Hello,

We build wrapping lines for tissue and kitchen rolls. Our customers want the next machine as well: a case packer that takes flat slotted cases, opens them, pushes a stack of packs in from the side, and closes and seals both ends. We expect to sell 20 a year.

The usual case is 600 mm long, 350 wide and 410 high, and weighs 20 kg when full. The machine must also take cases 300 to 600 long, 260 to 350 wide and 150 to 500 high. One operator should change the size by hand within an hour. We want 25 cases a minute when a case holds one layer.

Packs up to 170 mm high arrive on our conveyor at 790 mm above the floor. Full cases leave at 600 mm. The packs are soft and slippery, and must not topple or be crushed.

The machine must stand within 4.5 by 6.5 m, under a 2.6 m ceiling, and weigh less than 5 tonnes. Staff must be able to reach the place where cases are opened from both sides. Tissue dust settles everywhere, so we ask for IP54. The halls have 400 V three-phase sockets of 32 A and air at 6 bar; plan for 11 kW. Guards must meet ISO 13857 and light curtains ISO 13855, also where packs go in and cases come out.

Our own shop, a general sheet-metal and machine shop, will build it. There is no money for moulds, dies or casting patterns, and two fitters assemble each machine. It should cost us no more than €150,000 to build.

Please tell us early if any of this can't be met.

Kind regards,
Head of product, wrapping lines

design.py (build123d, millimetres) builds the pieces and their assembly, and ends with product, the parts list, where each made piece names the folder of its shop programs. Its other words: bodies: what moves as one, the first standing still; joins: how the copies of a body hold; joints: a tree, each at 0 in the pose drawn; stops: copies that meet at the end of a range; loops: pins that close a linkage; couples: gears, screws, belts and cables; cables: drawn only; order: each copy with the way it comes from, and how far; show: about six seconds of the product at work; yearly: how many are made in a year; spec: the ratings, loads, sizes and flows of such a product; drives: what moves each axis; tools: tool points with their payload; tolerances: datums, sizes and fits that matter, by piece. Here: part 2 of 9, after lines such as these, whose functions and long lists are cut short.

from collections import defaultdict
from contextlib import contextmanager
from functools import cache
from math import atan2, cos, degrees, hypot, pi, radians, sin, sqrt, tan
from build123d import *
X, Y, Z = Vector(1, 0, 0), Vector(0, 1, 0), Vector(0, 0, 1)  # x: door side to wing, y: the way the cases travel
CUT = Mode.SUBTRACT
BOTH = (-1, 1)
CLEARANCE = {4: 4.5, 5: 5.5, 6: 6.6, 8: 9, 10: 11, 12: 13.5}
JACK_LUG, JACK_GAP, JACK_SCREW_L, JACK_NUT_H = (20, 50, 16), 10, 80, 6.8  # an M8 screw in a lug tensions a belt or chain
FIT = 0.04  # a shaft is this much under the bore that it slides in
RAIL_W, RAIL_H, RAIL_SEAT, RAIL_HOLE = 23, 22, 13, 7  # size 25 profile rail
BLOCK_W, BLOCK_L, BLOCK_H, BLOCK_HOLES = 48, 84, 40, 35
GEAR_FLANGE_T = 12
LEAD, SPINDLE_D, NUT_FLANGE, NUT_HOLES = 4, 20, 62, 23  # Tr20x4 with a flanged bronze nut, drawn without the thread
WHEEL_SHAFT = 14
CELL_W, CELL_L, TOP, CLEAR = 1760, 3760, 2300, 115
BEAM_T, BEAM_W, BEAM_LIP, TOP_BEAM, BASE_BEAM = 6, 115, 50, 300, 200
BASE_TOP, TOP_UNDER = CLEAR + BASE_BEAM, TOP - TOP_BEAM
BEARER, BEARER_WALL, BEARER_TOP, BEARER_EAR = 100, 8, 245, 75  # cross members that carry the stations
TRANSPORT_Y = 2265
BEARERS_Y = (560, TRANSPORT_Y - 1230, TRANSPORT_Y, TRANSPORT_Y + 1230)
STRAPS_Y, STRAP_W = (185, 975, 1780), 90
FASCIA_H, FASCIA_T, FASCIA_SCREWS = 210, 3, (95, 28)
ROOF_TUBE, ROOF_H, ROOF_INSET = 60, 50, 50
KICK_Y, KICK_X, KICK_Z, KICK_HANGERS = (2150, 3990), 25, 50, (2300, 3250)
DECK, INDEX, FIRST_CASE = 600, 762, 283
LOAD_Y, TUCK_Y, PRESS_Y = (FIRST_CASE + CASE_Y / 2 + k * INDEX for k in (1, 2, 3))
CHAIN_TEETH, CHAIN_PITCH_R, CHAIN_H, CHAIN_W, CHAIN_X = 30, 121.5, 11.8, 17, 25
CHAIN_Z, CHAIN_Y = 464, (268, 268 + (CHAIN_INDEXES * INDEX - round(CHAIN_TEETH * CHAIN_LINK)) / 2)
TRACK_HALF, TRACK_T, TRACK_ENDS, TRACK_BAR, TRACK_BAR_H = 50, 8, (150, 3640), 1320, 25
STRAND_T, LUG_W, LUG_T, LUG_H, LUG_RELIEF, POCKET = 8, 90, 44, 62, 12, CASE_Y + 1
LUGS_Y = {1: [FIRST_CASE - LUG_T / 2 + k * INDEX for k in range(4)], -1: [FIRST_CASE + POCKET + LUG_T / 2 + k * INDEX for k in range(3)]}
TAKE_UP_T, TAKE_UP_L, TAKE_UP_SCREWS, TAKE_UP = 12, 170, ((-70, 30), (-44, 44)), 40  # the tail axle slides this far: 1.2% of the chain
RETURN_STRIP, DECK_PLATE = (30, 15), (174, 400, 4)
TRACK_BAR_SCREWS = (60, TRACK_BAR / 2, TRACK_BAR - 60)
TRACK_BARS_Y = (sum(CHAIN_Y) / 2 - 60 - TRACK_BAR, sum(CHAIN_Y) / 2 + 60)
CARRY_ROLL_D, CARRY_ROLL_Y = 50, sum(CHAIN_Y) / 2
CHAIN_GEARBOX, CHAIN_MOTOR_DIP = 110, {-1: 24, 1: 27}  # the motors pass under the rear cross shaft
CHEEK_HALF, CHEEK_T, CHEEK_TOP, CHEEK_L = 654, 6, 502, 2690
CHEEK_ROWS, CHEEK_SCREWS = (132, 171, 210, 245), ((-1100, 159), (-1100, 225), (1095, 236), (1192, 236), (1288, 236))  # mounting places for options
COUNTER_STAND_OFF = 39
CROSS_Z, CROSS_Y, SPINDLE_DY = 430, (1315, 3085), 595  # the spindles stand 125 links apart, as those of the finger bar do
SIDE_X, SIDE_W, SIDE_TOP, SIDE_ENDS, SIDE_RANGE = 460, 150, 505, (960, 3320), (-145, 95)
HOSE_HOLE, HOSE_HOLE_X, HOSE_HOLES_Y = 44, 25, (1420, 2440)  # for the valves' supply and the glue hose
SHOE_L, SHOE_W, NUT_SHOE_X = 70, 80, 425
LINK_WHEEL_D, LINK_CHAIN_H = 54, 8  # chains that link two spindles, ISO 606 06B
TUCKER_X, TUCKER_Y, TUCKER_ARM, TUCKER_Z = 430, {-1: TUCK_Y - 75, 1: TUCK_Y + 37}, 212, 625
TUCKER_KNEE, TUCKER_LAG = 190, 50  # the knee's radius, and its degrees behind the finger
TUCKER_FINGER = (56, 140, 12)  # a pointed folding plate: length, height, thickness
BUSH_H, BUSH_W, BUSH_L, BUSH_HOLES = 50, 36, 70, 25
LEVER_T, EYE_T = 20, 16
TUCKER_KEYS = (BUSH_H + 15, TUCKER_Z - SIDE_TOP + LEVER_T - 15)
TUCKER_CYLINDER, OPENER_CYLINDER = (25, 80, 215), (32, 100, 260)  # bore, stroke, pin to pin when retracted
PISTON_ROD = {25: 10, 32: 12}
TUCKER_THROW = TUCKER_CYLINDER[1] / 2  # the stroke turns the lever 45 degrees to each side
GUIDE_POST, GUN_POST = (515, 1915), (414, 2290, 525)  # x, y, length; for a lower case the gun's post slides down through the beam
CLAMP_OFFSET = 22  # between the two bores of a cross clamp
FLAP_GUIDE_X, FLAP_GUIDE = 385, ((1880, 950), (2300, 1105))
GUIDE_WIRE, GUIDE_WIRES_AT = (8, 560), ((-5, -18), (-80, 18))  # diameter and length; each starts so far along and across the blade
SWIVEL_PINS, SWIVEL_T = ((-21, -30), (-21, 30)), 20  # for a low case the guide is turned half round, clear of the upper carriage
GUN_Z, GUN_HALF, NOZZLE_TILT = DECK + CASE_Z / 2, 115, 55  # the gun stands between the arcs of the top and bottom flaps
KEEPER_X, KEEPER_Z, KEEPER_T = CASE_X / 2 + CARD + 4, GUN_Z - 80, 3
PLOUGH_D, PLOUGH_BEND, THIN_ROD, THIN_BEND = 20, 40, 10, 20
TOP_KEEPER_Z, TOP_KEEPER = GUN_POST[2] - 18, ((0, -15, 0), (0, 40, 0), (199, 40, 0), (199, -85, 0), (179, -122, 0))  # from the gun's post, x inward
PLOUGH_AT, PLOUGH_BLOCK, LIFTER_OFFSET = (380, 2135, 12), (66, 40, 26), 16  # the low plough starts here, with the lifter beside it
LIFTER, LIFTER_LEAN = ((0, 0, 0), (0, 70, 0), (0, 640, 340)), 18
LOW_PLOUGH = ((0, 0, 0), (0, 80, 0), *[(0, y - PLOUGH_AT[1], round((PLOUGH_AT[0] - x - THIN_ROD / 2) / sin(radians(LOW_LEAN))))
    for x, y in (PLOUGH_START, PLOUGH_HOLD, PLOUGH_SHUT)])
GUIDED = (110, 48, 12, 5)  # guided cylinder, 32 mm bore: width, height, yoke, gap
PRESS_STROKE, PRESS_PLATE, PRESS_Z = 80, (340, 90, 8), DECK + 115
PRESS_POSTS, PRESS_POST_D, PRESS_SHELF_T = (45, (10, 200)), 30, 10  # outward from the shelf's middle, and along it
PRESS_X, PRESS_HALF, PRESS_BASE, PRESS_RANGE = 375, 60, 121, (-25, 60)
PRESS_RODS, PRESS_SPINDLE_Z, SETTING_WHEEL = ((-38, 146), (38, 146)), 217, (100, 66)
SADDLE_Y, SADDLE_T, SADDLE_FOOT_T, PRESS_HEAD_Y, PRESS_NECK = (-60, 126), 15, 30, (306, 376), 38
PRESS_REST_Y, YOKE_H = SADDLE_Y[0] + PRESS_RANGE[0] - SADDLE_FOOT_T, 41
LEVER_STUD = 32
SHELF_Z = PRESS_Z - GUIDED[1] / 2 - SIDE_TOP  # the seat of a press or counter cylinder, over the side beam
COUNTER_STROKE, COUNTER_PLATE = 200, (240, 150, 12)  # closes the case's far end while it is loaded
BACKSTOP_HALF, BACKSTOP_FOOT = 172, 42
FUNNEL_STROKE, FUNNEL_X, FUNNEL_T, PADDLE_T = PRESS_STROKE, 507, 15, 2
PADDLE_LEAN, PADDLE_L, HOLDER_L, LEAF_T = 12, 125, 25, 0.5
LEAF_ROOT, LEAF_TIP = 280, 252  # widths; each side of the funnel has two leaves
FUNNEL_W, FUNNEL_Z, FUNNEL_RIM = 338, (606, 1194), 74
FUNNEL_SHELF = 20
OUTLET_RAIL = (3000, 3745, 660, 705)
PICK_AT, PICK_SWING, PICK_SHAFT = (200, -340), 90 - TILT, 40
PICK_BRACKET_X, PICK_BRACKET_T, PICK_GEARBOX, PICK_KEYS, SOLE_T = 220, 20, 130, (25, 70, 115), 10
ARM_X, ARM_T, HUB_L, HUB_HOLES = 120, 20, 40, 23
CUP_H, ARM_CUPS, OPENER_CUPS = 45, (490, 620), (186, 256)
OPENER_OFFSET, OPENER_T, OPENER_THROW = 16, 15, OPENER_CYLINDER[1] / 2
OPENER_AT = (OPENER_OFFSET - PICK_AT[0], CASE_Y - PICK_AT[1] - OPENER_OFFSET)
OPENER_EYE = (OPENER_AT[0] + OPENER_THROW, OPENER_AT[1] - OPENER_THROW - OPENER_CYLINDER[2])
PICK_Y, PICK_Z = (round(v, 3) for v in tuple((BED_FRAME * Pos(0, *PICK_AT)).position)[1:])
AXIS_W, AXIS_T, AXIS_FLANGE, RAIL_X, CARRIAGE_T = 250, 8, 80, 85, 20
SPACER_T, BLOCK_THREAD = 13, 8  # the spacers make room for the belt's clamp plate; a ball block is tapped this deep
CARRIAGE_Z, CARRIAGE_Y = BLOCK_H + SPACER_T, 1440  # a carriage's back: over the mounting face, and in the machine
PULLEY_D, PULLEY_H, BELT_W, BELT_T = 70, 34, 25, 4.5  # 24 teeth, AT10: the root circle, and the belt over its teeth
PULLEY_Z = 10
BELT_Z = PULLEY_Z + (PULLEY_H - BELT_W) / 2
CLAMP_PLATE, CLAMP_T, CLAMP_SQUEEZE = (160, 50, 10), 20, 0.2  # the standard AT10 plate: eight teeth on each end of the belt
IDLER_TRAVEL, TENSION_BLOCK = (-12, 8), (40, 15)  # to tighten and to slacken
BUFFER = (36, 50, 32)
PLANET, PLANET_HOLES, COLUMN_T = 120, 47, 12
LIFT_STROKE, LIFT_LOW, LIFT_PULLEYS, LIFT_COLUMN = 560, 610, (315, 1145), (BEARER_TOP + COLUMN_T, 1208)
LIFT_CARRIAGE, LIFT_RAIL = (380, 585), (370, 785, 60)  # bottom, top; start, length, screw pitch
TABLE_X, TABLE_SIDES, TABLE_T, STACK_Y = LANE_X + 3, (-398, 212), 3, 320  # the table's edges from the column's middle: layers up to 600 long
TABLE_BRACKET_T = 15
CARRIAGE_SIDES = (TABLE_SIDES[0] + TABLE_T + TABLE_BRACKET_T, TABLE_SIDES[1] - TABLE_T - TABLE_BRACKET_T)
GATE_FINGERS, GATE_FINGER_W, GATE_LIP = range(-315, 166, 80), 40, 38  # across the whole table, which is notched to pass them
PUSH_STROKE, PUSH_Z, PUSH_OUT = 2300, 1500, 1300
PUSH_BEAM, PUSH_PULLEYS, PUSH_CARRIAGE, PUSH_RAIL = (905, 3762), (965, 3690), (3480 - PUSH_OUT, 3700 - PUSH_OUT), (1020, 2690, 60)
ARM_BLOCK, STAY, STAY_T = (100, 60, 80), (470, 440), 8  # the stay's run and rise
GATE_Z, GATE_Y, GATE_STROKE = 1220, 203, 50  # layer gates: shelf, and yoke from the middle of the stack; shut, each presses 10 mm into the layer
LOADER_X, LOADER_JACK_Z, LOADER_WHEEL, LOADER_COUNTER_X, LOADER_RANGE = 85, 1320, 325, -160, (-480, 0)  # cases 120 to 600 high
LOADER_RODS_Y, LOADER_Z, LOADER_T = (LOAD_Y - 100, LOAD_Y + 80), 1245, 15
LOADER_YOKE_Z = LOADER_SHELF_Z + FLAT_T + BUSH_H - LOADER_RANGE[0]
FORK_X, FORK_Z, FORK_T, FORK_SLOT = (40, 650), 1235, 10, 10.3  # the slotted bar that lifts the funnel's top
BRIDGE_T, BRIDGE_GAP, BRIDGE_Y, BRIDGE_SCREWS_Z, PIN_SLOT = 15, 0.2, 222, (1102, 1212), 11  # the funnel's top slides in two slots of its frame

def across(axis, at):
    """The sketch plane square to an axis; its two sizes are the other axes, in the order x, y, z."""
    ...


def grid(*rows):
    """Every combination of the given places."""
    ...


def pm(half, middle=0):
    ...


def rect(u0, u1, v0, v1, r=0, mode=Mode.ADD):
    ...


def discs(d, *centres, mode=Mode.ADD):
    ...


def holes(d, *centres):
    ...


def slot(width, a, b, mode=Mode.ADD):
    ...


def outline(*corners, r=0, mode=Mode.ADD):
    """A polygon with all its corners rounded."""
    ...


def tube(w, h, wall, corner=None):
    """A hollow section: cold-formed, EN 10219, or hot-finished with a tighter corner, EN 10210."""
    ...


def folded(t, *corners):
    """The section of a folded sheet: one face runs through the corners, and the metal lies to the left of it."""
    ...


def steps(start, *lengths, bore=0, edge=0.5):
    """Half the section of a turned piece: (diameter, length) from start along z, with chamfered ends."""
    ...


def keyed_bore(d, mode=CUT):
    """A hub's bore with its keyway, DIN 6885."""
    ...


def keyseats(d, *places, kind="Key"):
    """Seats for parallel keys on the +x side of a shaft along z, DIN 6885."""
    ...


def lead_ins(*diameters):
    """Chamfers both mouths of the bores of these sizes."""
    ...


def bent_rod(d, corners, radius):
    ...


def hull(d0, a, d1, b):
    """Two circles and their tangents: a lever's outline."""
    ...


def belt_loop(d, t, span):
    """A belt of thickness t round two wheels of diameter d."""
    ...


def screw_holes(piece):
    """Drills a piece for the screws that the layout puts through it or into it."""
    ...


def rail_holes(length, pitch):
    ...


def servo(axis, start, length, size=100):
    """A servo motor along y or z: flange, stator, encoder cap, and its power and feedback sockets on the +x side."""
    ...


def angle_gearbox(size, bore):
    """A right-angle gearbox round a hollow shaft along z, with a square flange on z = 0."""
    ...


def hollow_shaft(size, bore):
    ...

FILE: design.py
@cache
def make_lip_strap():
    """Stiffens the open side of the base beam over the low rail."""
    with BuildPart() as part:
        with BuildSketch(across(X, -BEAM_T)):
            rect(*pm(STRAP_W / 2), 0, BASE_BEAM - 12, 5)
        extrude(amount=BEAM_T, dir=X)
        screw_holes("Lip strap")
    return part.part


@cache
def make_fascia():
    """Cover over the front top beam."""
    with BuildPart() as part:
        with BuildSketch(across(Y, -FASCIA_T)):
            rect(0, CELL_W, -FASCIA_H, 0, 3)
        extrude(amount=FASCIA_T, dir=Y)
        screw_holes("Fascia")
    return part.part


@cache
def make_roof_tube():
    """Cross member on the top beams."""
    with BuildPart() as part:
        with BuildSketch(across(X, ROOF_INSET)):
            tube(ROOF_TUBE, ROOF_H, 3)
        extrude(amount=CELL_W - 2 * ROOF_INSET, dir=X)
        screw_holes("Roof tube")
    return part.part


@cache
def make_roof_sleeve():
    # Keeps a screw from crushing a roof tube
    with BuildPart() as part:
        with BuildSketch(Plane.XZ):
            steps(0, (20, ROOF_H - 6 - 0.5), bore=CLEARANCE[10])
        revolve(axis=Axis.Z)
    return part.part


@cache
def make_kick_rail():
    """Thin rail under the rear of the base."""
    with BuildPart() as part:
        with BuildSketch(across(Y, 0)):
            Circle(6)
        extrude(amount=KICK_Y[1] - KICK_Y[0], dir=Y)
    return part.part


@cache
def make_kick_hanger():
    """Carries the kick rails."""
    with BuildPart() as part:
        with BuildSketch(across(Y, 0)):
            rect(-14, 84, -12, CLEAR - KICK_Z, 4)
            holes(12, (0, 0), (68, 14))
        extrude(amount=15, dir=Y)
        screw_holes("Kick hanger")
    return part.part


def track_plate(side):
    with BuildSketch(across(Y, TRACK_ENDS[0])) as section:
        folded(TRACK_T, *[(side * x, z) for x, z in ((0, DECK), (0, BEARER_TOP), (66, BEARER_TOP))][::side])
    extrude(section.sketch, amount=TRACK_ENDS[1] - TRACK_ENDS[0], dir=Y)
    with BuildSketch(across(X, -10)) as cuts:
        discs(36, (CHAIN_Y[1], CHAIN_Z), *grid(CROSS_Y, CROSS_Z))
        slot(36, *grid(pm(62, CHAIN_Y[0]), CHAIN_Z))
        discs(NUT_FLANGE + 4, *grid(pm(SPINDLE_DY, TRANSPORT_Y), CROSS_Z))
        for y0, y1 in ((640, 960), (1110, 1260), (1370, 1600), (1940, 2200), (2340, 2790), (2930, 3030)):
            rect(y0, y1, 330, 510, 30)
    extrude(cuts.sketch, amount=20, dir=X, mode=CUT)


def shoe(bore, rise, length):
    """A block round a shaft along x, with its seat above."""
    with BuildSketch(across(X, -length / 2)) as section:
        rect(*pm(SHOE_W / 2), -32, rise, 3)
        holes(bore)
    extrude(section.sketch, amount=length, dir=X)
    lead_ins(bore)


def lead_nut():
    """Flanged bronze nut; its flange stands on z = 0."""
    with BuildSketch(Plane.XZ) as section:
        steps(-34, (30 - FIT, 34), (NUT_FLANGE, 10), bore=SPINDLE_D + 0.1)
    revolve(section.sketch, axis=Axis.Z)


@cache
def make_near_track_plate():
    # Side of the chain track; the cases slide on its top edge
    with BuildPart() as part:
        track_plate(-1)
        screw_holes("Near track plate")
    return part.part


@cache
def make_far_track_plate():
    # Other side of the chain track; each side carries a gearmotor
    with BuildPart() as part:
        track_plate(1)
        screw_holes("Far track plate")
    return part.part


@cache
def make_track_bar():
    # Wear bar under the chains
    with BuildPart() as part:
        with BuildSketch(across(Y, 0)):
            rect(*pm(TRACK_HALF), -TRACK_BAR_H, 0)
        extrude(amount=TRACK_BAR, dir=Y)
        screw_holes("Track bar")
    return part.part


@cache
def make_bearing_plate():
    # Bears the tail axle, and slides to tension the chains
    with BuildPart() as part:
        with BuildSketch(across(Z, 0)):
            RectangleRounded(TAKE_UP_L, 116, 6)
            for x, y in grid(*TAKE_UP_SCREWS):
                slot(9, (x - 2, y), (x + TAKE_UP, y), CUT)
        extrude(amount=TAKE_UP_T, dir=Z)
        screw_holes("Bearing plate")
    return part.part


@cache
def make_tension_lug():
    # Carries the screw that tensions a belt or chain
    with BuildPart() as part:
        with BuildSketch(across(Y, -JACK_LUG[1] / 2)):
            rect(0, JACK_LUG[0], 0, JACK_LUG[2])
        extrude(amount=JACK_LUG[1], dir=Y)
        screw_holes("Tension lug")
    return part.part


@cache
def make_return_strip():
    # The lugs of the return run slide on it and carry the chains
    with BuildPart() as part:
        with BuildSketch(across(Y, TRACK_ENDS[0])):
            rect(*pm(RETURN_STRIP[0] / 2), 0, RETURN_STRIP[1])
        extrude(amount=BEARERS_Y[-1] + BEARER / 2 - TRACK_ENDS[0], dir=Y)
        screw_holes("Return strip")
    return part.part


@cache
def make_deck_plate():
    # Carries the case's floor and bottom flaps while it is loaded
    with BuildPart() as part:
        with BuildSketch(across(Y, -DECK_PLATE[1] / 2)):
            folded(DECK_PLATE[2], (DECK_PLATE[0], 0), (0, 0), (0, -75))
        extrude(amount=DECK_PLATE[1], dir=Y)
        with BuildSketch(across(X, 0)):
            discs(14, *grid(pm(LOAD_Y - TRACK_BARS_Y[0] - TRACK_BAR_SCREWS[1]), -33))
        extrude(amount=DECK_PLATE[2], dir=X, mode=CUT)
        screw_holes("Deck plate")
    return part.part


@cache
def make_chain_drive_shaft():
    # Carries a head sprocket in its gearmotor
    with BuildPart() as part:
        with BuildSketch(Plane.XZ):
            steps(3, (30 - FIT, 199), edge=1)
        revolve(axis=Axis.Z)
        keyseats(30, CHAIN_X)
        keyseats(30, 140, kind="Long key")
    return part.part


@cache
def make_chain_tail_shaft():
    # Fixed axle of the two idler sprockets
    with BuildPart() as part:
        with BuildSketch(Plane.XZ):
            steps(-TRACK_HALF - TRACK_T, (30 - FIT, 2 * (TRACK_HALF + TRACK_T)), edge=1)
        revolve(axis=Axis.Z)
        screw_holes("Chain tail shaft")
    return part.part


def sprocket_disc():
    with BuildSketch(across(Z, -3.5)) as section:
        Circle(CHAIN_PITCH_R + 3.5)
        with PolarLocations(CHAIN_PITCH_R + 1, CHAIN_TEETH):
            Circle(5.5, mode=CUT)
    extrude(section.sketch, amount=7)


@cache
def make_sprocket():
    # Sprocket of a lug chain
    with BuildPart() as part:
        sprocket_disc()
        with BuildSketch(across(Z, -20)):
            discs(64)
        extrude(amount=40, dir=Z)
        with BuildSketch(across(Z, -20)):
            keyed_bore(30, Mode.ADD)
        extrude(amount=40, dir=Z, mode=CUT)
        screw_holes("Sprocket")
    return part.part


@cache
def make_lug_chain():
    # The chain's loop, drawn as a band with a groove for the teeth
    with BuildPart() as part:
        with BuildSketch(across(Z, -CHAIN_W / 2)):
            belt_loop(2 * CHAIN_PITCH_R - CHAIN_H, CHAIN_H, CHAIN_Y[1] - CHAIN_Y[0])
        extrude(amount=CHAIN_W, dir=Z)
        with BuildSketch(across(Z, -3.7)):
            slot(2 * CHAIN_PITCH_R + 7.4, (0, 0), (CHAIN_Y[1] - CHAIN_Y[0], 0))
        extrude(amount=7.4, dir=Z, mode=CUT)
    return part.part


def strand(side):
    # The attachment links of a chain's working run, drawn as one strand that slides; of its nine lugs, those on this run are drawn
    with BuildSketch(across(Z, 0)) as section:
        rect(-20, 20, LUGS_Y[side][0] - LUG_T / 2, LUGS_Y[side][-1] + LUG_T / 2)
    extrude(section.sketch, amount=STRAND_T, dir=Z)


@cache
def make_front_attachment_links():
    # Carry the leading lugs
    with BuildPart() as part:
        strand(-1)
        screw_holes("Front attachment links")
    return part.part


@cache
def make_attachment_links():
    # Carry the trailing lugs
    with BuildPart() as part:
        strand(1)
        screw_holes("Attachment links")
    return part.part


@cache
def make_idler_sprocket():
    # Runs on the tail axle, between its neighbour and the track plate
    with BuildPart() as part:
        sprocket_disc()
        Cylinder(32, 2 * CHAIN_X - 0.6)
        Hole(15.02)
    return part.part


@cache
def make_lug():
    # Flight that squares and pushes a case; it stands on one chain and reaches over the other
    with BuildPart() as part:
        half = LUG_W / 2
        with BuildSketch(across(Y, -LUG_T / 2)):
            outline((-half, LUG_RELIEF), (CHAIN_X - 20, 0), (half, 0), (half, LUG_H), (-half, LUG_H), r=4)
        extrude(amount=LUG_T, dir=Y)
        screw_holes("Lug")
    return part.part


@cache
def make_carry_axle():
    # Axle of the roller under the working run
    with BuildPart() as part:
        with BuildSketch(Plane.XZ):
            steps(-TRACK_HALF, (20, 2 * TRACK_HALF))
        revolve(axis=Axis.Z)
        screw_holes("Carry axle")
    return part.part


@cache
def make_carry_roller():
    # Carries a chain between the wear bars
    with BuildPart() as part:
        with BuildSketch(Plane.XZ):
            steps(1, (CARRY_ROLL_D, 44), bore=20.1)
        revolve(axis=Axis.Z)
    return part.part


@cache
def make_chain_gearmotor():
    # Drive of the lug chains
    with BuildPart() as part:
        angle_gearbox(CHAIN_GEARBOX, 30)
        with BuildPart(mode=Mode.PRIVATE) as motor:
            servo(Y, CHAIN_GEARBOX / 2 + 50, 250)
        add(motor.part.moved(Pos(0, 0, GEAR_FLANGE_T + CHAIN_GEARBOX / 2)))
        screw_holes("Chain gearmotor")
    return part.part


@cache
def make_chain_gearmotor_hub():
    # Its hollow output shaft
    with BuildPart() as part:
        hollow_shaft(CHAIN_GEARBOX, 30)
        screw_holes("Chain gearmotor hub")
    return part.part


@cache
def make_transport_cheek():
    """Long fixed side of the transport, which carries the cross shafts."""
    with BuildPart() as part:
        with BuildSketch(across(Y, -CHEEK_L / 2)):
            folded(CHEEK_T, (-CHEEK_T, CHEEK_TOP - BEARER_TOP), (-CHEEK_T, 0), (70, 0))
        extrude(amount=CHEEK_L, dir=Y)
        with BuildSketch(across(X, -CHEEK_T)):
            discs(25, *grid(pm(SPINDLE_DY), CROSS_Z - BEARER_TOP))
        extrude(amount=CHEEK_T, dir=X, mode=CUT)
        with BuildSketch(across(X, -CHEEK_T)):
            discs(6, *grid((25, -115, -295), CHEEK_ROWS[:2] + CHEEK_ROWS[3:]), (-500, 160), (-975, 210))
            discs(8, *grid(-1272, CHEEK_ROWS))
            discs(20, (-1100, 192), (1240, 236))
        extrude(amount=CHEEK_T, dir=X, mode=CUT)
        screw_holes("Transport cheek")
    return part.part


@cache
def make_transport_cross_shaft():
    """The side beams slide on it."""
    with BuildPart() as part:
        with BuildSketch(Plane.XZ):
            steps(-CHEEK_HALF, (30 - FIT, 2 * CHEEK_HALF), edge=0.1)
        revolve(axis=Axis.Z)
        screw_holes("Transport cross shaft")
    return part.part


@cache
def make_slide_shoe():
    # Plain bearing block under a side beam
    with BuildPart() as part:
        shoe(30.05, SIDE_TOP - BEAM_T - CROSS_Z, SHOE_L)
        screw_holes("Slide shoe")
    return part.part


@cache
def make_nut_shoe():
    # Holds a spindle nut under a side beam
    with BuildPart() as part:
        shoe(30, SIDE_TOP - BEAM_T - CROSS_Z, 40)
        screw_holes("Nut shoe")
    return part.part


@cache
def make_width_spindle():
    """Width spindle with the handwheel's stub at its +z end."""
    with BuildPart() as part:
        with BuildSketch(Plane.XZ):
            steps(-CHEEK_HALF - 76, (SPINDLE_D - FIT, 2 * CHEEK_HALF + 150), (WHEEL_SHAFT - FIT, 36))
        revolve(axis=Axis.Z)
        keyseats(WHEEL_SHAFT, CHEEK_HALF + 93)
    return part.part


@cache
def make_second_width_spindle():
    # Width spindle that the link chain turns
    with BuildPart() as part:
        with BuildSketch(Plane.XZ):
            steps(-CHEEK_HALF - 76, (SPINDLE_D - FIT, 2 * CHEEK_HALF + 120))
        revolve(axis=Axis.Z)
    return part.part


@cache
def make_width_nut():
    # Right-hand nut of a width spindle, on the door side
    with BuildPart() as part:
        lead_nut()
        screw_holes("Width nut")
    return part.part


@cache
def make_left_width_nut():
    # Left-hand nut of a width spindle, on the wing side
    with BuildPart() as part:
        lead_nut()
        screw_holes("Left width nut")
    return part.part


@cache
def make_link_wheel():
    # Sprocket that links two spindles, drawn at its root circle
    with BuildPart() as part:
        with BuildSketch(Plane.XZ):
            steps(0, (44, 15), (LINK_WHEEL_D, 10), bore=20)
        revolve(axis=Axis.Z)
        screw_holes("Link wheel")
    return part.part


@cache
def make_counter():
    # Position counter of a format spindle; the hub that turns with the spindle is left out
    with BuildPart() as part:
        with BuildSketch(across(Z, 0)):
            slot(40, (0, 0), (0, 26))
            holes(20.4)
        extrude(amount=30, dir=Z)
        with BuildSketch(across(Z, 28)):
            rect(-13, 13, 30, 39)
        extrude(amount=2, dir=Z, mode=CUT)
        screw_holes("Counter")
    return part.part


@cache
def make_counter_holder():
    """Holds the width counter over its bearing."""
    with BuildPart() as part:
        with BuildSketch(across(Y, -22)):
            folded(3, (COUNTER_STAND_OFF, 12), (COUNTER_STAND_OFF, 40), (3, 40), (3, 70))
        extrude(amount=44, dir=Y)
        screw_holes("Counter holder")
    return part.part


def grommet(d, wall, rubber):
    """For a hole of diameter d in a wall under z = 0."""
    with BuildSketch(Plane.XZ) as section:
        steps(-wall - 2, (d + 1.5, 2), (d, wall), (d + 3 * rubber, rubber), bore=d - 2 * rubber, edge=0.3)
    revolve(section.sketch, axis=Axis.Z)


@cache
def make_hose_grommet():
    # Lines a hose hole of a side beam
    with BuildPart() as part:
        grommet(HOSE_HOLE, BEAM_T, 3)
    return part.part


@cache
def make_near_side_beam():
    """Carries the closing tools on the door side."""
    with BuildPart() as part:
        with BuildSketch(across(Y, SIDE_ENDS[0])):
            folded(BEAM_T, (SIDE_W / 2, -50), (SIDE_W / 2, 0), (-SIDE_W / 2, 0), (-SIDE_W / 2, -50))
        extrude(amount=SIDE_ENDS[1] - SIDE_ENDS[0], dir=Y)
        with BuildSketch(across(Z, -BEAM_T)):
            discs(22, *grid(SIDE_X - TUCKER_X, list(TUCKER_Y.values())))
            discs(HOSE_HOLE, *grid(-HOSE_HOLE_X, HOSE_HOLES_Y))
            discs(22, (SIDE_X - GUN_POST[0], GUN_POST[1]))
        extrude(amount=BEAM_T, dir=Z, mode=CUT)
        screw_holes("Near side beam")
    return part.part


@cache
def make_far_side_beam():
    # Carries the funnel and the closing tools on the wing side
    with BuildPart() as part:
        with BuildSketch(across(Y, SIDE_ENDS[0])):
            folded(BEAM_T, (SIDE_W / 2, -50), (SIDE_W / 2, 0), (-SIDE_W / 2, 0), (-SIDE_W / 2, -50))
        extrude(amount=SIDE_ENDS[1] - SIDE_ENDS[0], dir=Y)
        with BuildSketch(across(Z, -BEAM_T)):
            discs(22, *grid(TUCKER_X - SIDE_X, list(TUCKER_Y.values())))
            discs(HOSE_HOLE, *grid(HOSE_HOLE_X, HOSE_HOLES_Y))
            discs(22, (GUN_POST[0] - SIDE_X, GUN_POST[1]))
        extrude(amount=BEAM_T, dir=Z, mode=CUT)
        screw_holes("Far side beam")
    return part.part


def bush_block(bore):
    with BuildSketch(across(Z, 0)) as section:
        RectangleRounded(BUSH_W, BUSH_L, 5)
        holes(bore)
    extrude(section.sketch, amount=BUSH_H, dir=Z)
    lead_ins(bore)


def barrel(bore, stroke, pins):
    """A round cylinder along x, with its rear eye at the origin."""
    with BuildSketch(across(X, 22)) as section:
        discs(bore + 3, (0, EYE_T / 2))
    extrude(section.sketch, amount=stroke + 70, dir=X)
    for x in (18, stroke + 72):
        with BuildSketch(across(X, x)) as section:
            discs(bore + 7, (0, EYE_T / 2))
        extrude(section.sketch, amount=22, dir=X)
    with BuildSketch(across(Z, 0)) as section:
        slot(22, (0, 0), (16, 0))
        holes(10)
    extrude(section.sketch, amount=EYE_T, dir=Z)
    with BuildSketch(across(X, 34)) as section:
        discs(PISTON_ROD[bore] + 0.1, (0, EYE_T / 2))
    extrude(section.sketch, amount=stroke + 70, dir=X, mode=CUT)


def piston_rod(bore, stroke, pins):
    """A piston rod along -x, with its eye at the origin."""
    with BuildSketch(across(X, 36 - pins)) as section:
        discs(PISTON_ROD[bore], (0, EYE_T / 2))
    extrude(section.sketch, amount=pins - 48, dir=X)
    with BuildSketch(across(Z, 0)) as section:
        slot(22, (0, 0), (-22, 0))
        holes(10)
    extrude(section.sketch, amount=EYE_T, dir=Z)


def shoulder_screw(d, length, thread):
    with BuildSketch(Plane.XZ) as section:
        steps(-1.4 * thread, (thread, 1.4 * thread), (d - FIT, length + 0.2), (d + 6, 7))
    revolve(section.sketch, axis=Axis.Z)
    with BuildSketch(across(Z, length + 3.2)) as section:
        RegularPolygon(d / 4, 6, major_radius=False)
    extrude(section.sketch, amount=4, dir=Z, mode=CUT)


def guided_body(stroke):
    """Guided cylinder on z = 0; its yoke's face is at x = 0, and it pushes toward +x."""
    width, height, yoke, gap = GUIDED
    with BuildSketch(across(X, -yoke - gap - stroke - 35)) as section:
        rect(*pm(width / 2), 0, height, 3)
        holes(16.1, *grid(pm(39), height / 2))
    extrude(section.sketch, amount=stroke + 35, dir=X)
    with BuildSketch(across(X, -yoke - gap - stroke - 25)) as section:
        discs(12.1, (0, height / 2))
    extrude(section.sketch, amount=stroke + 25, dir=X, mode=CUT)


def guided_yoke(stroke):
    width, height, yoke, gap = GUIDED
    with BuildSketch(across(X, -yoke)) as section:
        rect(*pm(width / 2 + 24), 2, height - 2, 3)
    extrude(section.sketch, amount=yoke, dir=X)
    with BuildSketch(across(X, -yoke - gap - stroke - 22)) as section:
        discs(16, *grid(pm(39), height / 2))
        discs(12, (0, height / 2))
    extrude(section.sketch, amount=stroke + gap + 22, dir=X)


@cache
def make_bush_block():
    # Plain bearing block for a 20 mm shaft
    with BuildPart() as part:
        bush_block(20.05)
        screw_holes("Bush block")
    return part.part


@cache
def make_rod_foot():
    """Holds an upright rod."""
    with BuildPart() as part:
        bush_block(20)
        screw_holes("Rod foot")
    return part.part


@cache
def make_tucker_shaft():
    # Upright shaft of a flap tucker
    with BuildPart() as part:
        with BuildSketch(Plane.XZ):
            steps(-22, (20 - FIT, TUCKER_Z + LEVER_T + 26 - SIDE_TOP), edge=1)
        revolve(axis=Axis.Z)
        keyseats(20, *TUCKER_KEYS)
        screw_holes("Tucker shaft")
    return part.part

@cache
def make_tucker_lever():
    # Lever between a tucker's shaft and its cylinder
    with BuildPart() as part:
        with BuildSketch(across(Z, -LEVER_T / 2)):
            hull(44, (0, 0), 24, (-TUCKER_THROW, -TUCKER_THROW))
            holes(20)
        extrude(amount=LEVER_T, dir=Z)
        lead_ins(20)
        with BuildSketch(across(Z, -LEVER_T / 2)):
            keyed_bore(20, Mode.ADD)
        extrude(amount=LEVER_T, dir=Z, mode=CUT)
        screw_holes("Tucker lever")
    return part.part


@cache
def make_tucker_arm():
    # Reaches round a side flap's edge and carries the finger that folds it
    with BuildPart() as part:
        knee, tip = Vector(TUCKER_KNEE, 0).rotate(Axis.Z, -TUCKER_LAG), Vector(TUCKER_ARM, 0)
        with BuildSketch(across(Z, -LEVER_T / 2)):
            hull(44, (0, 0), TUCKER_FINGER[0], (knee.X, knee.Y))
            slot(TUCKER_FINGER[0], (knee.X, knee.Y), (tip.X, tip.Y))
            fillet(vertices().sort_by_distance(knee * 0.75 + tip * 0.12)[0], 20)
            holes(20)
        extrude(amount=LEVER_T, dir=Z)
        lead_ins(20)
        with BuildSketch(across(Z, -LEVER_T / 2)):
            keyed_bore(20, Mode.ADD)
        extrude(amount=LEVER_T, dir=Z, mode=CUT)
        screw_holes("Tucker arm")
    return part.part


@cache
def make_tucker_finger():
    """Pointed plate that folds a side flap in with its tall edge."""
    with BuildPart() as part:
        length, height, thick = TUCKER_FINGER
        with BuildSketch(across(Y, -thick / 2)):
            outline((thick - length, 0), (thick, 0), (thick, height), (thick - length, length), r=2)
        extrude(amount=thick, dir=Y)
        screw_holes("Tucker finger")
    return part.part


@cache
def make_cylinder_post():
    """Carries the rear eye of a tucker's cylinder."""
    with BuildPart() as part:
        with BuildSketch(Plane.XZ):
            steps(0, (25, BUSH_H + LEVER_T))
        revolve(axis=Axis.Z)
        screw_holes("Cylinder post")
    return part.part


@cache
def make_tucker_barrel():
    """Cylinder of a flap tucker."""
    with BuildPart() as part:
        barrel(*TUCKER_CYLINDER)
    return part.part


@cache
def make_tucker_rod():
    """Its piston rod."""
    with BuildPart() as part:
        piston_rod(*TUCKER_CYLINDER)
    return part.part


@cache
def make_eye_screw():
    """Pin of a cylinder's eye."""
    with BuildPart() as part:
        shoulder_screw(10, EYE_T, 8)
    return part.part


@cache
def make_long_rod():
    """Post of the flap guide, or guide rod of the loader head."""
    with BuildPart() as part:
        with BuildSketch(Plane.XZ):
            steps(0, (20 - FIT, LOADER_YOKE_Z - LOADER_Z - LOADER_T), edge=1)
        revolve(axis=Axis.Z)
        screw_holes("Long rod")
    return part.part


@cache
def make_short_rod():
    """Post of a glue gun, or guide rod of a press."""
    with BuildPart() as part:
        with BuildSketch(Plane.XZ):
            steps(0, (20 - FIT, GUN_POST[2]), edge=1)
        revolve(axis=Axis.Z)
        with BuildSketch(across(Y, -10)):
            discs(THIN_ROD + 0.2, (0, TOP_KEEPER_Z))
        extrude(amount=20, dir=Y, mode=CUT)
        screw_holes("Short rod")
    return part.part


@cache
def make_cross_clamp():
    """Joins two rods at right angles."""
    with BuildPart() as part:
        with BuildSketch(across(Z, -18)):
            rect(-18, 18, -20, CLAMP_OFFSET + 20, 3)
            holes(20)
        extrude(amount=36, dir=Z)
        lead_ins(20)
        with BuildSketch(across(X, -18)):
            discs(20, (CLAMP_OFFSET, 0))
        extrude(amount=36, dir=X, mode=CUT)
        screw_holes("Cross clamp")
    return part.part


@cache
def make_keeper_arm():
    """Carries a flap keeper or the flap guide."""
    with BuildPart() as part:
        with BuildSketch(Plane.XZ):
            steps(0, (20 - FIT, GUN_POST[0] + 25 - KEEPER_X), edge=1)
        revolve(axis=Axis.Z)
    return part.part


@cache
def make_flap_keeper():
    # Takes the folded side flaps over from the tuckers and keeps them shut past the gun
    with BuildPart() as part:
        with BuildSketch(across(Z, -25)):
            folded(KEEPER_T, (16, -147), (0, -107), (0, 23))
        extrude(amount=50, dir=Z)
    return part.part


@cache
def make_guide_wire():
    """Thin rod that carries the flap guide on."""
    with BuildPart() as part:
        with BuildSketch(across(Z, 0)):
            discs(GUIDE_WIRE[0])
        extrude(amount=GUIDE_WIRE[1], dir=Z)
    return part.part


@cache
def make_swivel_rest():
    # The flap guide's clamp turns on it, between two pins
    with BuildPart() as part:
        with BuildSketch(across(Z, -SWIVEL_T)):
            rect(-30, 20, -40, 40, 5)
            holes(20)
        extrude(amount=SWIVEL_T, dir=Z)
        lead_ins(20)
        screw_holes("Swivel rest")
    return part.part


@cache
def make_flap_guide():
    """Rising blade 3 mm beside the open flaps' tips, which keeps the case on its line."""
    with BuildPart() as part:
        with BuildSketch(across(X, -2)):
            slot(46, *FLAP_GUIDE)
        extrude(amount=4, dir=X)
    return part.part


@cache
def make_glue_gun():
    # Lays one bead under the top flap and one under the bottom flap; turned about its stem, it lays them closer together
    with BuildPart() as part:
        with BuildSketch(Plane.XZ):
            steps(-30, (20 - FIT, 120))
        revolve(axis=Axis.Z)
        with BuildSketch(across(Z, 80)):
            RectangleRounded(2 * GUN_HALF, 40, 4)
        extrude(amount=70, dir=Z)
        with BuildSketch(across(Z, 46)):
            discs(24, (70, 0))
        extrude(amount=34, dir=Z)
        for side in BOTH:
            with BuildSketch(Plane((side * (GUN_HALF - 28), 0, 144), z_dir=(side * sin(radians(NOZZLE_TILT)), 0, cos(radians(NOZZLE_TILT))))) as nozzle:
                Circle(5)
            extrude(nozzle.sketch, amount=40, taper=4)
    return part.part


@cache
def make_top_keeper():
    """Catches the upper half of the side flaps, and holds them shut past the gun."""
    with BuildPart() as part:
        bent_rod(THIN_ROD, TOP_KEEPER, THIN_BEND)
    return part.part


@cache
def make_flap_lifter():
    """Slanting rod that picks up the bottom flap's tip ahead of the plough."""
    with BuildPart() as part:
        bent_rod(THIN_ROD, LIFTER, THIN_BEND)
    return part.part


@cache
def make_plough_block():
    """Holds a low plough and its lifter."""
    with BuildPart() as part:
        width, length, height = PLOUGH_BLOCK
        with BuildSketch(across(Y, -length / 2)):
            rect(-12, width - 12, 0, height, 2)
            holes(THIN_ROD + 0.2, *grid((0, LIFTER_OFFSET), PLOUGH_AT[2]))
        extrude(amount=length, dir=Y)
        screw_holes("Plough block")
    return part.part


@cache
def make_low_plough():
    """Rises under a bottom flap and folds it up."""
    with BuildPart() as part:
        bent_rod(THIN_ROD, LOW_PLOUGH, THIN_BEND)
    return part.part


@cache
def make_press_post():
    """Stands a press on its side beam."""
    with BuildPart() as part:
        with BuildSketch(Plane.XZ):
            steps(0, (PRESS_POST_D, PRESS_BASE - PRESS_SHELF_T), edge=1)
        revolve(axis=Axis.Z)
        screw_holes("Press post")
    return part.part


@cache
def make_press_shelf():
    """Welded on a press's two posts."""
    with BuildPart() as part:
        with BuildSketch(across(Z, PRESS_BASE - PRESS_SHELF_T)):
            rect(*pm(PRESS_HALF + 9), PRESS_REST_Y, PRESS_HEAD_Y[1], 6)
            rect(-30, 30, 60, PRESS_HEAD_Y[0] - 30, 15, CUT)
        extrude(amount=PRESS_SHELF_T, dir=Z)
        screw_holes("Press shelf")
    return part.part


@cache
def make_counter_bracket():
    # Carries the counter plate's cylinder; a format part
    with BuildPart() as part:
        with BuildSketch(across(Y, -45)):
            folded(PRESS_SHELF_T, (-100, 0), (0, 0), (0, SHELF_Z), (-250, SHELF_Z))
        extrude(amount=90, dir=Y)
        screw_holes("Counter bracket")
    return part.part


@cache
def make_counter_plate():
    # The stack is pushed against it; a clear format part
    with BuildPart() as part:
        with BuildSketch(across(X, 0)):
            RectangleRounded(*COUNTER_PLATE[:2], 20)
        extrude(amount=COUNTER_PLATE[2], dir=X)
        screw_holes("Counter plate")
    return part.part


@cache
def make_short_guided_cylinder():
    # Cylinder of a layer gate or of the pack gate
    with BuildPart() as part:
        guided_body(GATE_STROKE)
        screw_holes("Short guided cylinder")
    return part.part


@cache
def make_short_guided_yoke():
    # Its yoke and rods
    with BuildPart() as part:
        guided_yoke(GATE_STROKE)
        screw_holes("Short guided yoke")
    return part.part


@cache
def make_long_guided_cylinder():
    """Guided cylinder of a press or of the funnel."""
    with BuildPart() as part:
        guided_body(PRESS_STROKE)
        screw_holes("Long guided cylinder")
    return part.part


@cache
def make_long_guided_yoke():
    # Its yoke and rods
    with BuildPart() as part:
        guided_yoke(PRESS_STROKE)
        screw_holes("Long guided yoke")
    return part.part


@cache
def make_counter_guided_cylinder():
    # Cylinder of the counter plate
    with BuildPart() as part:
        guided_body(COUNTER_STROKE)
        screw_holes("Counter guided cylinder")
    return part.part


@cache
def make_counter_guided_yoke():
    # Its yoke and rods
    with BuildPart() as part:
        guided_yoke(COUNTER_STROKE)
        screw_holes("Counter guided yoke")
    return part.part


@cache
def make_press_head():
    """Holds a press's rods, and bears its spindle."""
    with BuildPart() as part:
        shoulder, top = PRESS_RODS[0][1] + 40, PRESS_SPINDLE_Z + 26
        half = ((PRESS_HALF, PRESS_BASE), (PRESS_HALF, shoulder), (PRESS_NECK, shoulder + 12), (PRESS_NECK, top))
        with BuildSketch(across(Y, PRESS_HEAD_Y[0])):
            outline(*half, *[(-x, z) for x, z in half[::-1]], r=12)
            holes(20.05, *PRESS_RODS, (0, PRESS_SPINDLE_Z))
        extrude(amount=PRESS_HEAD_Y[1] - PRESS_HEAD_Y[0], dir=Y)
        lead_ins(20.05)
        screw_holes("Press head")
    return part.part


@cache
def make_press_saddle():
    """Carries a press's cylinder."""
    with BuildPart() as part:
        with BuildSketch(across(Z, SHELF_Z - SADDLE_T)):
            rect(*pm(PRESS_HALF), *SADDLE_Y, 2)
        extrude(amount=SADDLE_T, dir=Z)
        screw_holes("Press saddle")
    return part.part


@cache
def make_rod_yoke():
    """Holds the ends of a press's two rods, or slides on them under the saddle."""
    with BuildPart() as part:
        with BuildSketch(across(Y, 0)):
            rect(*pm(PRESS_HALF), 0, YOKE_H, 3)
            holes(20.05, *[(x, z - PRESS_BASE) for x, z in PRESS_RODS])
        extrude(amount=SADDLE_FOOT_T, dir=Y)
        lead_ins(20.05)
        screw_holes("Rod yoke")
    return part.part


@cache
def make_saddle_lug():
    """Slides on a press's rods, and holds the spindle's nut."""
    with BuildPart() as part:
        with BuildSketch(across(Y, SADDLE_Y[1])):
            rect(*pm(PRESS_HALF), PRESS_BASE + 8, PRESS_SPINDLE_Z + 38, 3)
            holes(20.05, *PRESS_RODS)
            holes(30, (0, PRESS_SPINDLE_Z))
        extrude(amount=SADDLE_FOOT_T, dir=Y)
        lead_ins(20.05)
        screw_holes("Saddle lug")
    return part.part


@cache
def make_press_spindle():
    """Sets a press along the track."""
    with BuildPart() as part:
        with BuildSketch(Plane.XZ):
            steps(SADDLE_Y[1] - 6, (SPINDLE_D - FIT, PRESS_HEAD_Y[1] - SADDLE_Y[1] + 25))
        revolve(axis=Axis.Z)
    return part.part


@cache
def make_setting_wheel():
    """Round adjuster on a press's spindle."""
    with BuildPart() as part:
        d, length = SETTING_WHEEL
        with BuildSketch(Plane.XZ):
            steps(0, (40, length - 24), (d, 24), bore=SPINDLE_D, edge=1)
            rect(22, d / 2 - 10, length - 16, length + 10, 4, CUT)
        revolve(axis=Axis.Z)
        screw_holes("Setting wheel")
    return part.part


@cache
def make_clamp_lever():
    """Locks a spindle or a slide."""
    with BuildPart() as part:
        with BuildSketch(Plane.XZ):
            steps(0, (8, LEVER_STUD), (20, 22))
        revolve(axis=Axis.Z)
        with BuildSketch(across(Z, LEVER_STUD + 10)):
            hull(16, (0, 0), 11, (58, 0))
        extrude(amount=10, dir=Z)
    return part.part


@cache
def make_press_plate():
    """Presses the glued bottom flap."""
    with BuildPart() as part:
        length, height, thick = PRESS_PLATE
        with BuildSketch(across(X, 0)):
            outline((-length / 2, -height / 2), (length / 2, -height / 4), (length / 2, height / 2), (-length / 2, height / 2), r=8)
        extrude(amount=thick, dir=X)
        screw_holes("Press plate")
    return part.part


@cache
def make_backstop():
    """Holds the case's flap tips against the push; its slots take flaps 115 to 200 long."""
    with BuildPart() as part:
        with BuildSketch(across(Y, -BACKSTOP_HALF)):
            folded(3, (-128, 0), (0, 0), (0, 125))
        extrude(amount=2 * BACKSTOP_HALF, dir=Y)
        with BuildSketch(across(X, -130)):
            rect(*pm(BACKSTOP_HALF - BACKSTOP_FOOT), -10, 20, 5)
        extrude(amount=135, dir=X, mode=CUT)
        with BuildSketch(across(Z, 0)):
            for y in pm(BACKSTOP_HALF - BACKSTOP_FOOT / 2):
                slot(CLEARANCE[6], (-113, y), (-26, y))
        extrude(amount=3, dir=Z, mode=CUT)
        screw_holes("Backstop")
    return part.part


@cache
def make_outlet_rail():
    """Side rail that keeps the flaps shut on the way out, on its foot."""
    with BuildPart() as part:
        with BuildSketch(across(Y, OUTLET_RAIL[0])):
            folded(4, (-240, 0), (0, 0), (0, OUTLET_RAIL[3] - SIDE_TOP))
        extrude(amount=OUTLET_RAIL[1] - OUTLET_RAIL[0], dir=Y)
        with BuildSketch(across(X, -260)):
            rect(OUTLET_RAIL[0] + 160, OUTLET_RAIL[1] + 20, -20, OUTLET_RAIL[2] - SIDE_TOP, 8)
        extrude(amount=270, dir=X, mode=CUT)
        screw_holes("Outlet rail")
    return part.part


@cache
def make_far_outlet_rail():
    # The same on the wing side
    with BuildPart() as part:
        with BuildSketch(across(Y, OUTLET_RAIL[0])):
            folded(4, (0, OUTLET_RAIL[3] - SIDE_TOP), (0, 0), (240, 0))
        extrude(amount=OUTLET_RAIL[1] - OUTLET_RAIL[0], dir=Y)
        with BuildSketch(across(X, -10)):
            rect(OUTLET_RAIL[0] + 160, OUTLET_RAIL[1] + 20, -20, OUTLET_RAIL[2] - SIDE_TOP, 8)
        extrude(amount=270, dir=X, mode=CUT)
        screw_holes("Far outlet rail")
    return part.part


@cache
def make_funnel_shelf():
    # Carries the funnel's cylinder out over the cheek
    with BuildPart() as part:
        with BuildSketch(across(Z, 0)):
            rect(-155, 190, -55, 55, 8)
        extrude(amount=FUNNEL_SHELF, dir=Z)
        screw_holes("Funnel shelf")
    return part.part


@cache
def make_funnel_bridge():
    # Carries the funnel's top leaf
    with BuildPart() as part:
        half, low, foot = FUNNEL_W / 2 + FUNNEL_RIM, FUNNEL_Z[1] + 2, BRIDGE_SCREWS_Z[0] - 17
        with BuildSketch(across(X, 0)):
            outline((-half, foot), (42 - half, foot), (42 - half, low), (half, low), (half, FORK_Z), (-half, FORK_Z + 16), r=5)
        extrude(amount=BRIDGE_T, dir=X)
        screw_holes("Funnel bridge")
    return part.part


@cache
def make_funnel_frame():
    # Carries the leaves round the case's mouth
    with BuildPart() as part:
        with BuildSketch(across(X, 0)):
            rect(*pm(FUNNEL_W / 2 + FUNNEL_RIM), SIDE_TOP + FUNNEL_SHELF + 10, FUNNEL_Z[1] + FUNNEL_RIM, 15)
            rect(*pm(FUNNEL_W / 2), FUNNEL_Z[0], FUNNEL_Z[1] + 40, 4, CUT)
            for y in pm(BRIDGE_Y):
                slot(PIN_SLOT, (y, BRIDGE_SCREWS_Z[0] + LOADER_RANGE[0]), (y, BRIDGE_SCREWS_Z[1]), CUT)
        extrude(amount=FUNNEL_T, dir=X)
        screw_holes("Funnel frame")
    return part.part


@cache
def make_funnel_leaf():
    # Spring leaf, spot-welded under its holder's lip, whose edge is at x = 0
    with BuildPart() as part:
        tip = HOLDER_L - PADDLE_L
        with BuildSketch(across(Z, -LEAF_T)):
            outline((20, -LEAF_ROOT / 2), (20, LEAF_ROOT / 2), (tip, LEAF_TIP / 2), (tip, -LEAF_TIP / 2), r=6)
        extrude(amount=LEAF_T, dir=Z)
    return part.part


@cache
def make_leaf_holder():
    # Angle on the funnel's frame; its lip leans in, and ends on the edge of the opening
    with BuildPart() as part:
        with BuildSketch(across(Y, -LEAF_ROOT / 2)):
            folded(PADDLE_T, (-HOLDER_L, 0), (0, HOLDER_L * tan(radians(PADDLE_LEAN))), (0, 35))
        extrude(amount=LEAF_ROOT, dir=Y)
        screw_holes("Leaf holder")
    return part.part


@cache
def make_funnel_apron():
    # Slides under the dead plate as the funnel moves
    with BuildPart() as part:
        with BuildSketch(across(Y, -FUNNEL_W / 2 + 6)):
            folded(PADDLE_T, (-400, 0), (0, 0), (0, 30))
        extrude(amount=FUNNEL_W - 12, dir=Y)
        screw_holes("Funnel apron")
    return part.part


@cache
def make_pick_bracket():
    # Carries a bearing of the pick shaft, and on the far side its gearmotor
    with BuildPart() as part:
        low, toe = BASE_TOP - PICK_Z, 23 - PICK_Y
        with BuildSketch(across(X, -PICK_BRACKET_T / 2)):
            outline((-95, low), (toe, low), (toe, low + SOLE_T), (167, low + SOLE_T), (167, -20), (95, 93), (-95, 93), r=4)
            holes(PICK_SHAFT + 8)
        extrude(amount=PICK_BRACKET_T, dir=X)
        screw_holes("Pick bracket")
    return part.part


@cache
def make_bracket_foot():
    # Welded under a pick bracket; bolted and dowelled from above
    with BuildPart() as part:
        with BuildSketch(across(Z, 0)):
            rect(-42, 42, 29, 108, 5)
        extrude(amount=SOLE_T, dir=Z)
        screw_holes("Bracket foot")
    return part.part


@cache
def make_pick_shaft():
    # Shaft of the pick arms
    with BuildPart() as part:
        with BuildSketch(Plane.XZ):
            steps(-PICK_BRACKET_X - 5, (PICK_SHAFT - FIT, 2 * PICK_BRACKET_X + PICK_GEARBOX + 60), edge=1)
        revolve(axis=Axis.Z)
        keyseats(PICK_SHAFT, *pm(ARM_X - HUB_L / 2))
        keyseats(PICK_SHAFT, *[PICK_BRACKET_X + PICK_BRACKET_T + z for z in PICK_KEYS])
    return part.part


@cache
def make_arm_hub():
    # Keyed hub of a pick arm
    with BuildPart() as part:
        with BuildSketch(across(Z, -HUB_L / 2)):
            RectangleRounded(76, 76, 16)
            holes(PICK_SHAFT)
        extrude(amount=HUB_L, dir=Z)
        lead_ins(PICK_SHAFT)
        with BuildSketch(across(Z, -HUB_L / 2)):
            keyed_bore(PICK_SHAFT, Mode.ADD)
        extrude(amount=HUB_L, dir=Z, mode=CUT)
        screw_holes("Arm hub")
    return part.part


@cache
def make_pick_arm():
    # Swings the blank down on to the track; a format part for cases 230 to 400 wide, with the cups in its front edge
    with BuildPart() as part:
        front = CUP_H - PICK_AT[0]
        with BuildSketch(across(X, 0)):
            outline((44, -44), (44, 40), (front + 62, ARM_CUPS[0] - 70), (front + 50, ARM_CUPS[1] + 30), (OPENER_AT[0] + 50, OPENER_AT[1] + 16),
                (OPENER_AT[0] - 13, OPENER_AT[1] + 16), (OPENER_AT[0] - 13, OPENER_AT[1] - 16), (front, OPENER_AT[1] - 22), (front, OPENER_EYE[1] - 35),
                (-44, 20), (-44, -44), r=12)
            holes(PICK_SHAFT + 2)
        extrude(amount=ARM_T, dir=X)
        screw_holes("Pick arm")
    return part.part


@cache
def make_opener():
    # Turns the blank's upper panel up; the cups screw into its front edge
    with BuildPart() as part:
        front = CUP_H - OPENER_OFFSET
        with BuildSketch(across(X, 0)):
            outline((-13, -12), (OPENER_THROW - 4, -OPENER_THROW - 18), (OPENER_THROW + 18, -OPENER_THROW + 4), (front + 32, 20),
                (front + 24, OPENER_CUPS[1] + 25), (front, OPENER_CUPS[1] + 25), (front, 13), (-13, 13), r=8)
            holes(14)
        extrude(amount=OPENER_T, dir=X)
        screw_holes("Opener")
    return part.part


@cache
def make_opener_bush():
    # Bearing of an opener
    with BuildPart() as part:
        with BuildSketch(Plane.XZ):
            steps(0, (20, 1), (14.08, OPENER_T), bore=12.04, edge=0)
        revolve(axis=Axis.Z)
    return part.part


@cache
def make_opener_screw():
    # Pivot of an opener
    with BuildPart() as part:
        shoulder_screw(12, OPENER_T + 1, 10)
    return part.part


@cache
def make_long_eye_screw():
    """Upper pivot of a door, or pin of an opener cylinder's rear eye."""
    with BuildPart() as part:
        shoulder_screw(10, OPENER_T + 1 + EYE_T, 8)
    return part.part


@cache
def make_eye_spacer():
    # Lines the rear eye up with the opener's lever
    with BuildPart() as part:
        with BuildSketch(Plane.XZ):
            steps(0, (20, OPENER_T + 1), bore=10)
        revolve(axis=Axis.Z)
    return part.part


@cache
def make_opener_barrel():
    # Cylinder of an opener
    with BuildPart() as part:
        barrel(*OPENER_CYLINDER)
    return part.part


@cache
def make_opener_rod():
    # Its piston rod
    with BuildPart() as part:
        piston_rod(*OPENER_CYLINDER)
    return part.part


@cache
def make_suction_cup():
    # Suction cup
    with BuildPart() as part:
        with BuildSketch(Plane.XZ):
            outline((0, -12), (4, -12), (4, 0), (9, 0), (9, 18), (21, 25), (13, 32), (25, CUP_H - 1), (25, CUP_H), (22, CUP_H), (8, 34), (0, 34))
        revolve(axis=Axis.Z)
    return part.part


@cache
def make_pick_gearmotor():
    # Drive of the pick arms
    with BuildPart() as part:
        angle_gearbox(PICK_GEARBOX, PICK_SHAFT)
        with BuildPart(mode=Mode.PRIVATE) as motor:
            servo(Y, PICK_GEARBOX / 2 + 50, 260)
        add(motor.part.moved(Pos(0, 0, GEAR_FLANGE_T + PICK_GEARBOX / 2)))
        screw_holes("Pick gearmotor")
    return part.part


@cache
def make_pick_gearmotor_hub():
    # Its hollow output shaft
    with BuildPart() as part:
        hollow_shaft(PICK_GEARBOX, PICK_SHAFT)
        screw_holes("Pick gearmotor hub")
    return part.part


def axis_channel(start, end, idler, motor):
    with BuildSketch(across(Y, start)) as section:
        folded(AXIS_T, (AXIS_W / 2, -AXIS_FLANGE), (AXIS_W / 2, 0), (-AXIS_W / 2, 0), (-AXIS_W / 2, -AXIS_FLANGE))
    extrude(section.sketch, amount=end - start, dir=Y)
    with BuildSketch(across(Z, -AXIS_T)) as section:
        discs(60.4, (0, motor))
        slot(CLEARANCE[12], *grid(0, [idler + y for y in IDLER_TRAVEL]))
    extrude(section.sketch, amount=AXIS_T, dir=Z, mode=CUT)


def rail(length, pitch):
    """Size 25 profile rail along y, with the holes that are used."""
    with BuildSketch(across(Y, 0)) as section:
        outline((-RAIL_W / 2, 0), (RAIL_W / 2, 0), (RAIL_W / 2, 6), (9, 9), (9, 14), (RAIL_W / 2, 17), (RAIL_W / 2, RAIL_H), (-RAIL_W / 2, RAIL_H),
            (-RAIL_W / 2, 17), (-9, 14), (-9, 9), (-RAIL_W / 2, 6))
    extrude(section.sketch, amount=length, dir=Y)
    with BuildSketch(across(Z, RAIL_SEAT)) as section:
        discs(11, *grid(0, rail_holes(length, pitch)))
    extrude(section.sketch, amount=RAIL_H - RAIL_SEAT, dir=Z, mode=CUT)
    with BuildSketch(across(Z, 0)) as section:
        discs(RAIL_HOLE, *grid(0, rail_holes(length, pitch)))
    extrude(section.sketch, amount=RAIL_SEAT, dir=Z, mode=CUT)


def planetary_servo(length, turn):
    """Servo gearmotor behind the plane z = 0, with its pilot in front."""
    with BuildSketch(across(Z, -GEAR_FLANGE_T)) as section:
        RectangleRounded(PLANET, PLANET, 10)
    extrude(section.sketch, amount=GEAR_FLANGE_T, dir=Z)
    with BuildSketch(across(Z, 0)) as section:
        discs(60)
    extrude(section.sketch, amount=5, dir=Z)
    with BuildSketch(across(Z, -110)) as section:
        discs(104)
    extrude(section.sketch, amount=110 - GEAR_FLANGE_T, dir=Z)
    with BuildPart(mode=Mode.PRIVATE) as motor:
        servo(Z, 110, length, 84)
    add(motor.part.moved(Rot(180, 0, 0) * Rot(0, 0, turn)))
    with BuildSketch(across(Z, -60)) as section:
        discs(25.2)
    extrude(section.sketch, amount=70, dir=Z, mode=CUT)


def planetary_output():
    with BuildSketch(Plane.XZ) as section:
        steps(-58, (25 - FIT, 58 + AXIS_T + PULLEY_Z + PULLEY_H))
    revolve(section.sketch, axis=Axis.Z)
    keyseats(25, AXIS_T + PULLEY_Z + PULLEY_H / 2)


def pulley():
    """Flanged timing pulley, drawn at the roots of its teeth."""
    with BuildSketch(Plane.XZ) as section:
        steps(0, (PULLEY_D + 8, 3), (PULLEY_D, PULLEY_H - 6), (PULLEY_D + 8, 3), edge=0)
    revolve(section.sketch, axis=Axis.Z)


@cache
def make_lift_column():
    # Carries the lift's rails and belt
    with BuildPart() as part:
        axis_channel(*LIFT_COLUMN, *LIFT_PULLEYS)
        screw_holes("Lift column")
    return part.part


@cache
def make_column_plate():
    # Foot or cap of the lift's column
    with BuildPart() as part:
        with BuildSketch(across(Z, 0)):
            rect(*pm(AXIS_W / 2 + 12), -70, AXIS_FLANGE + 70, 10)
        extrude(amount=COLUMN_T, dir=Z)
        screw_holes("Column plate")
    return part.part


@cache
def make_pusher_beam():
    """Overhead beam with the pusher's rails and belt."""
    with BuildPart() as part:
        axis_channel(*PUSH_BEAM, *PUSH_PULLEYS)
        screw_holes("Pusher beam")
    return part.part


@cache
def make_pusher_hanger():
    # Hangs the pusher beam from a top beam
    with BuildPart() as part:
        with BuildSketch(across(Y, 18)):
            folded(10, (-100, 0), (0, 0), (0, TOP - 90 - PUSH_Z - AXIS_W / 2))
        extrude(amount=150, dir=Y)
        screw_holes("Pusher hanger")
    return part.part


@cache
def make_pusher_stay():
    # Takes the pusher's thrust up to the cell's top beam
    with BuildPart() as part:
        with BuildSketch(across(Y, -25)):
            folded(STAY_T, (-STAY[0] - 90, 0), (-STAY[0], 0), (-10, STAY[1]), (-10, STAY[1] + 145))
        extrude(amount=50, dir=Y)
        screw_holes("Pusher stay")
    return part.part


@cache
def make_lift_rail():
    # Rail of the lift
    with BuildPart() as part:
        rail(*LIFT_RAIL[1:])
    return part.part


@cache
def make_pusher_rail():
    # Rail of the pusher
    with BuildPart() as part:
        rail(*PUSH_RAIL[1:])
    return part.part


@cache
def make_rail_block():
    # Ball block
    with BuildPart() as part:
        with BuildSketch(across(Y, -BLOCK_L / 2)):
            rect(*pm(BLOCK_W / 2), 6, BLOCK_H, 1)
            outline((-11.6, 5), (11.6, 5), (11.6, 6.1), (9.1, 9.1), (9.1, 13.9), (11.6, 16.9), (11.6, RAIL_H + 0.1), (-11.6, RAIL_H + 0.1), (-11.6, 16.9),
                (-9.1, 13.9), (-9.1, 9.1), (-11.6, 6.1), mode=CUT)
        extrude(amount=BLOCK_L, dir=Y)
        screw_holes("Rail block")
    return part.part


@cache
def make_buffer():
    # Takes an overrun at the end of a rail
    with BuildPart() as part:
        with BuildSketch(across(Z, 0)):
            RectangleRounded(*BUFFER[:2], 6)
        extrude(amount=BUFFER[2], dir=Z)
        screw_holes("Buffer")
    return part.part


@cache
def make_axis_motor():
    # Servo and gearbox of the lift or the pusher
    with BuildPart() as part:
        planetary_servo(250, 90)
        screw_holes("Axis motor")
    return part.part


@cache
def make_axis_motor_shaft():
    # Its output shaft
    with BuildPart() as part:
        planetary_output()
    return part.part


@cache
def make_drive_pulley():
    # Pulley on a gearmotor
    with BuildPart() as part:
        pulley()
        with BuildSketch(across(Z, 0)):
            keyed_bore(25, Mode.ADD)
        extrude(amount=PULLEY_H, dir=Z, mode=CUT)
        screw_holes("Drive pulley")
    return part.part


@cache
def make_idler_pulley():
    # Pulley at the far end of a belt
    with BuildPart() as part:
        pulley()
        with BuildSketch(across(Z, 0)):
            discs(25.1)
        extrude(amount=PULLEY_H, dir=Z, mode=CUT)
    return part.part


@cache
def make_idler_stud():
    # Its stud
    with BuildPart() as part:
        with BuildSketch(Plane.XZ):
            steps(0, (34, PULLEY_Z - 0.2), (25, PULLEY_H + 0.2))
        revolve(axis=Axis.Z)
        screw_holes("Idler stud")
    return part.part


@cache
def make_lift_belt():
    # Belt of the lift, drawn without its teeth
    with BuildPart() as part:
        with BuildSketch(across(Z, BELT_Z)):
            belt_loop(PULLEY_D, BELT_T, LIFT_PULLEYS[1] - LIFT_PULLEYS[0])
        extrude(amount=BELT_W, dir=Z)
    return part.part


@cache
def make_pusher_belt():
    # Belt of the pusher, drawn without its teeth
    with BuildPart() as part:
        with BuildSketch(across(Z, BELT_Z)):
            belt_loop(PULLEY_D, BELT_T, PUSH_PULLEYS[1] - PUSH_PULLEYS[0])
        extrude(amount=BELT_W, dir=Z)
    return part.part


@cache
def make_belt_clamp():
    # Back of the belt's clamp, on the carriage
    with BuildPart() as part:
        with BuildSketch(across(Y, -CLAMP_PLATE[0] / 2)):
            rect(0, CLAMP_T, CARRIAGE_Z - CLAMP_PLATE[1], CARRIAGE_Z)
        extrude(amount=CLAMP_PLATE[0], dir=Y)
        screw_holes("Belt clamp")
    return part.part


@cache
def make_clamp_plate():
    # Toothed jaw that four screws draw on to both ends of a belt, drawn without its teeth
    with BuildPart() as part:
        with BuildSketch(across(Y, -CLAMP_PLATE[0] / 2)):
            rect(-CLAMP_PLATE[2], 0, *pm(CLAMP_PLATE[1] / 2))
        extrude(amount=CLAMP_PLATE[0], dir=Y)
        screw_holes("Clamp plate")
    return part.part


@cache
def make_block_spacer():
    # Lies between a ball block and its carriage
    with BuildPart() as part:
        with BuildSketch(across(Z, 0)):
            RectangleRounded(BLOCK_W, 58, 4)
        extrude(amount=SPACER_T, dir=Z)
        screw_holes("Block spacer")
    return part.part


@cache
def make_tension_block():
    # Slides behind the channel with an idler's stud
    with BuildPart() as part:
        with BuildSketch(across(Z, 0)):
            RectangleRounded(TENSION_BLOCK[0], TENSION_BLOCK[0], 4)
        extrude(amount=TENSION_BLOCK[1], dir=Z)
        screw_holes("Tension block")
    return part.part


@cache
def make_lift_carriage():
    # Runs on the lift's blocks
    with BuildPart() as part:
        with BuildSketch(across(Z, 0)):
            rect(*CARRIAGE_SIDES, *LIFT_CARRIAGE, 4)
        extrude(amount=CARRIAGE_T, dir=Z)
        screw_holes("Lift carriage")
    return part.part

@cache
def make_table_bracket():
    # Carries the lift table
    with BuildPart() as part:
        top = LIFT_LOW - 10 - LIFT_CARRIAGE[0]
        with BuildSketch(across(X, 0)):
            outline((0, 0), (0, top), (-378, top), (-378, 170), (-40, 0), r=5)
            holes(70, (-110, 130))
        extrude(amount=TABLE_BRACKET_T, dir=X)
        screw_holes("Table bracket")
    return part.part


@cache
def make_lift_table():
    # The layers are stacked on it
    with BuildPart() as part:
        left, right = TABLE_SIDES
        with BuildSketch(across(Y, -STACK_Y / 2)):
            folded(TABLE_T, (right, -50), (right, 0), (left, 0), (left, -50))
        extrude(amount=STACK_Y, dir=Y)
        with BuildSketch(across(Z, -TABLE_T)):
            for x, end in grid(GATE_FINGERS, BOTH):
                rect(*pm(GATE_FINGER_W / 2 + 5, x), end * (GATE_Y - GATE_STROKE - GATE_LIP - 5), end * STACK_Y, 5)
        extrude(amount=TABLE_T, dir=Z, mode=CUT)
        screw_holes("Lift table")
    return part.part
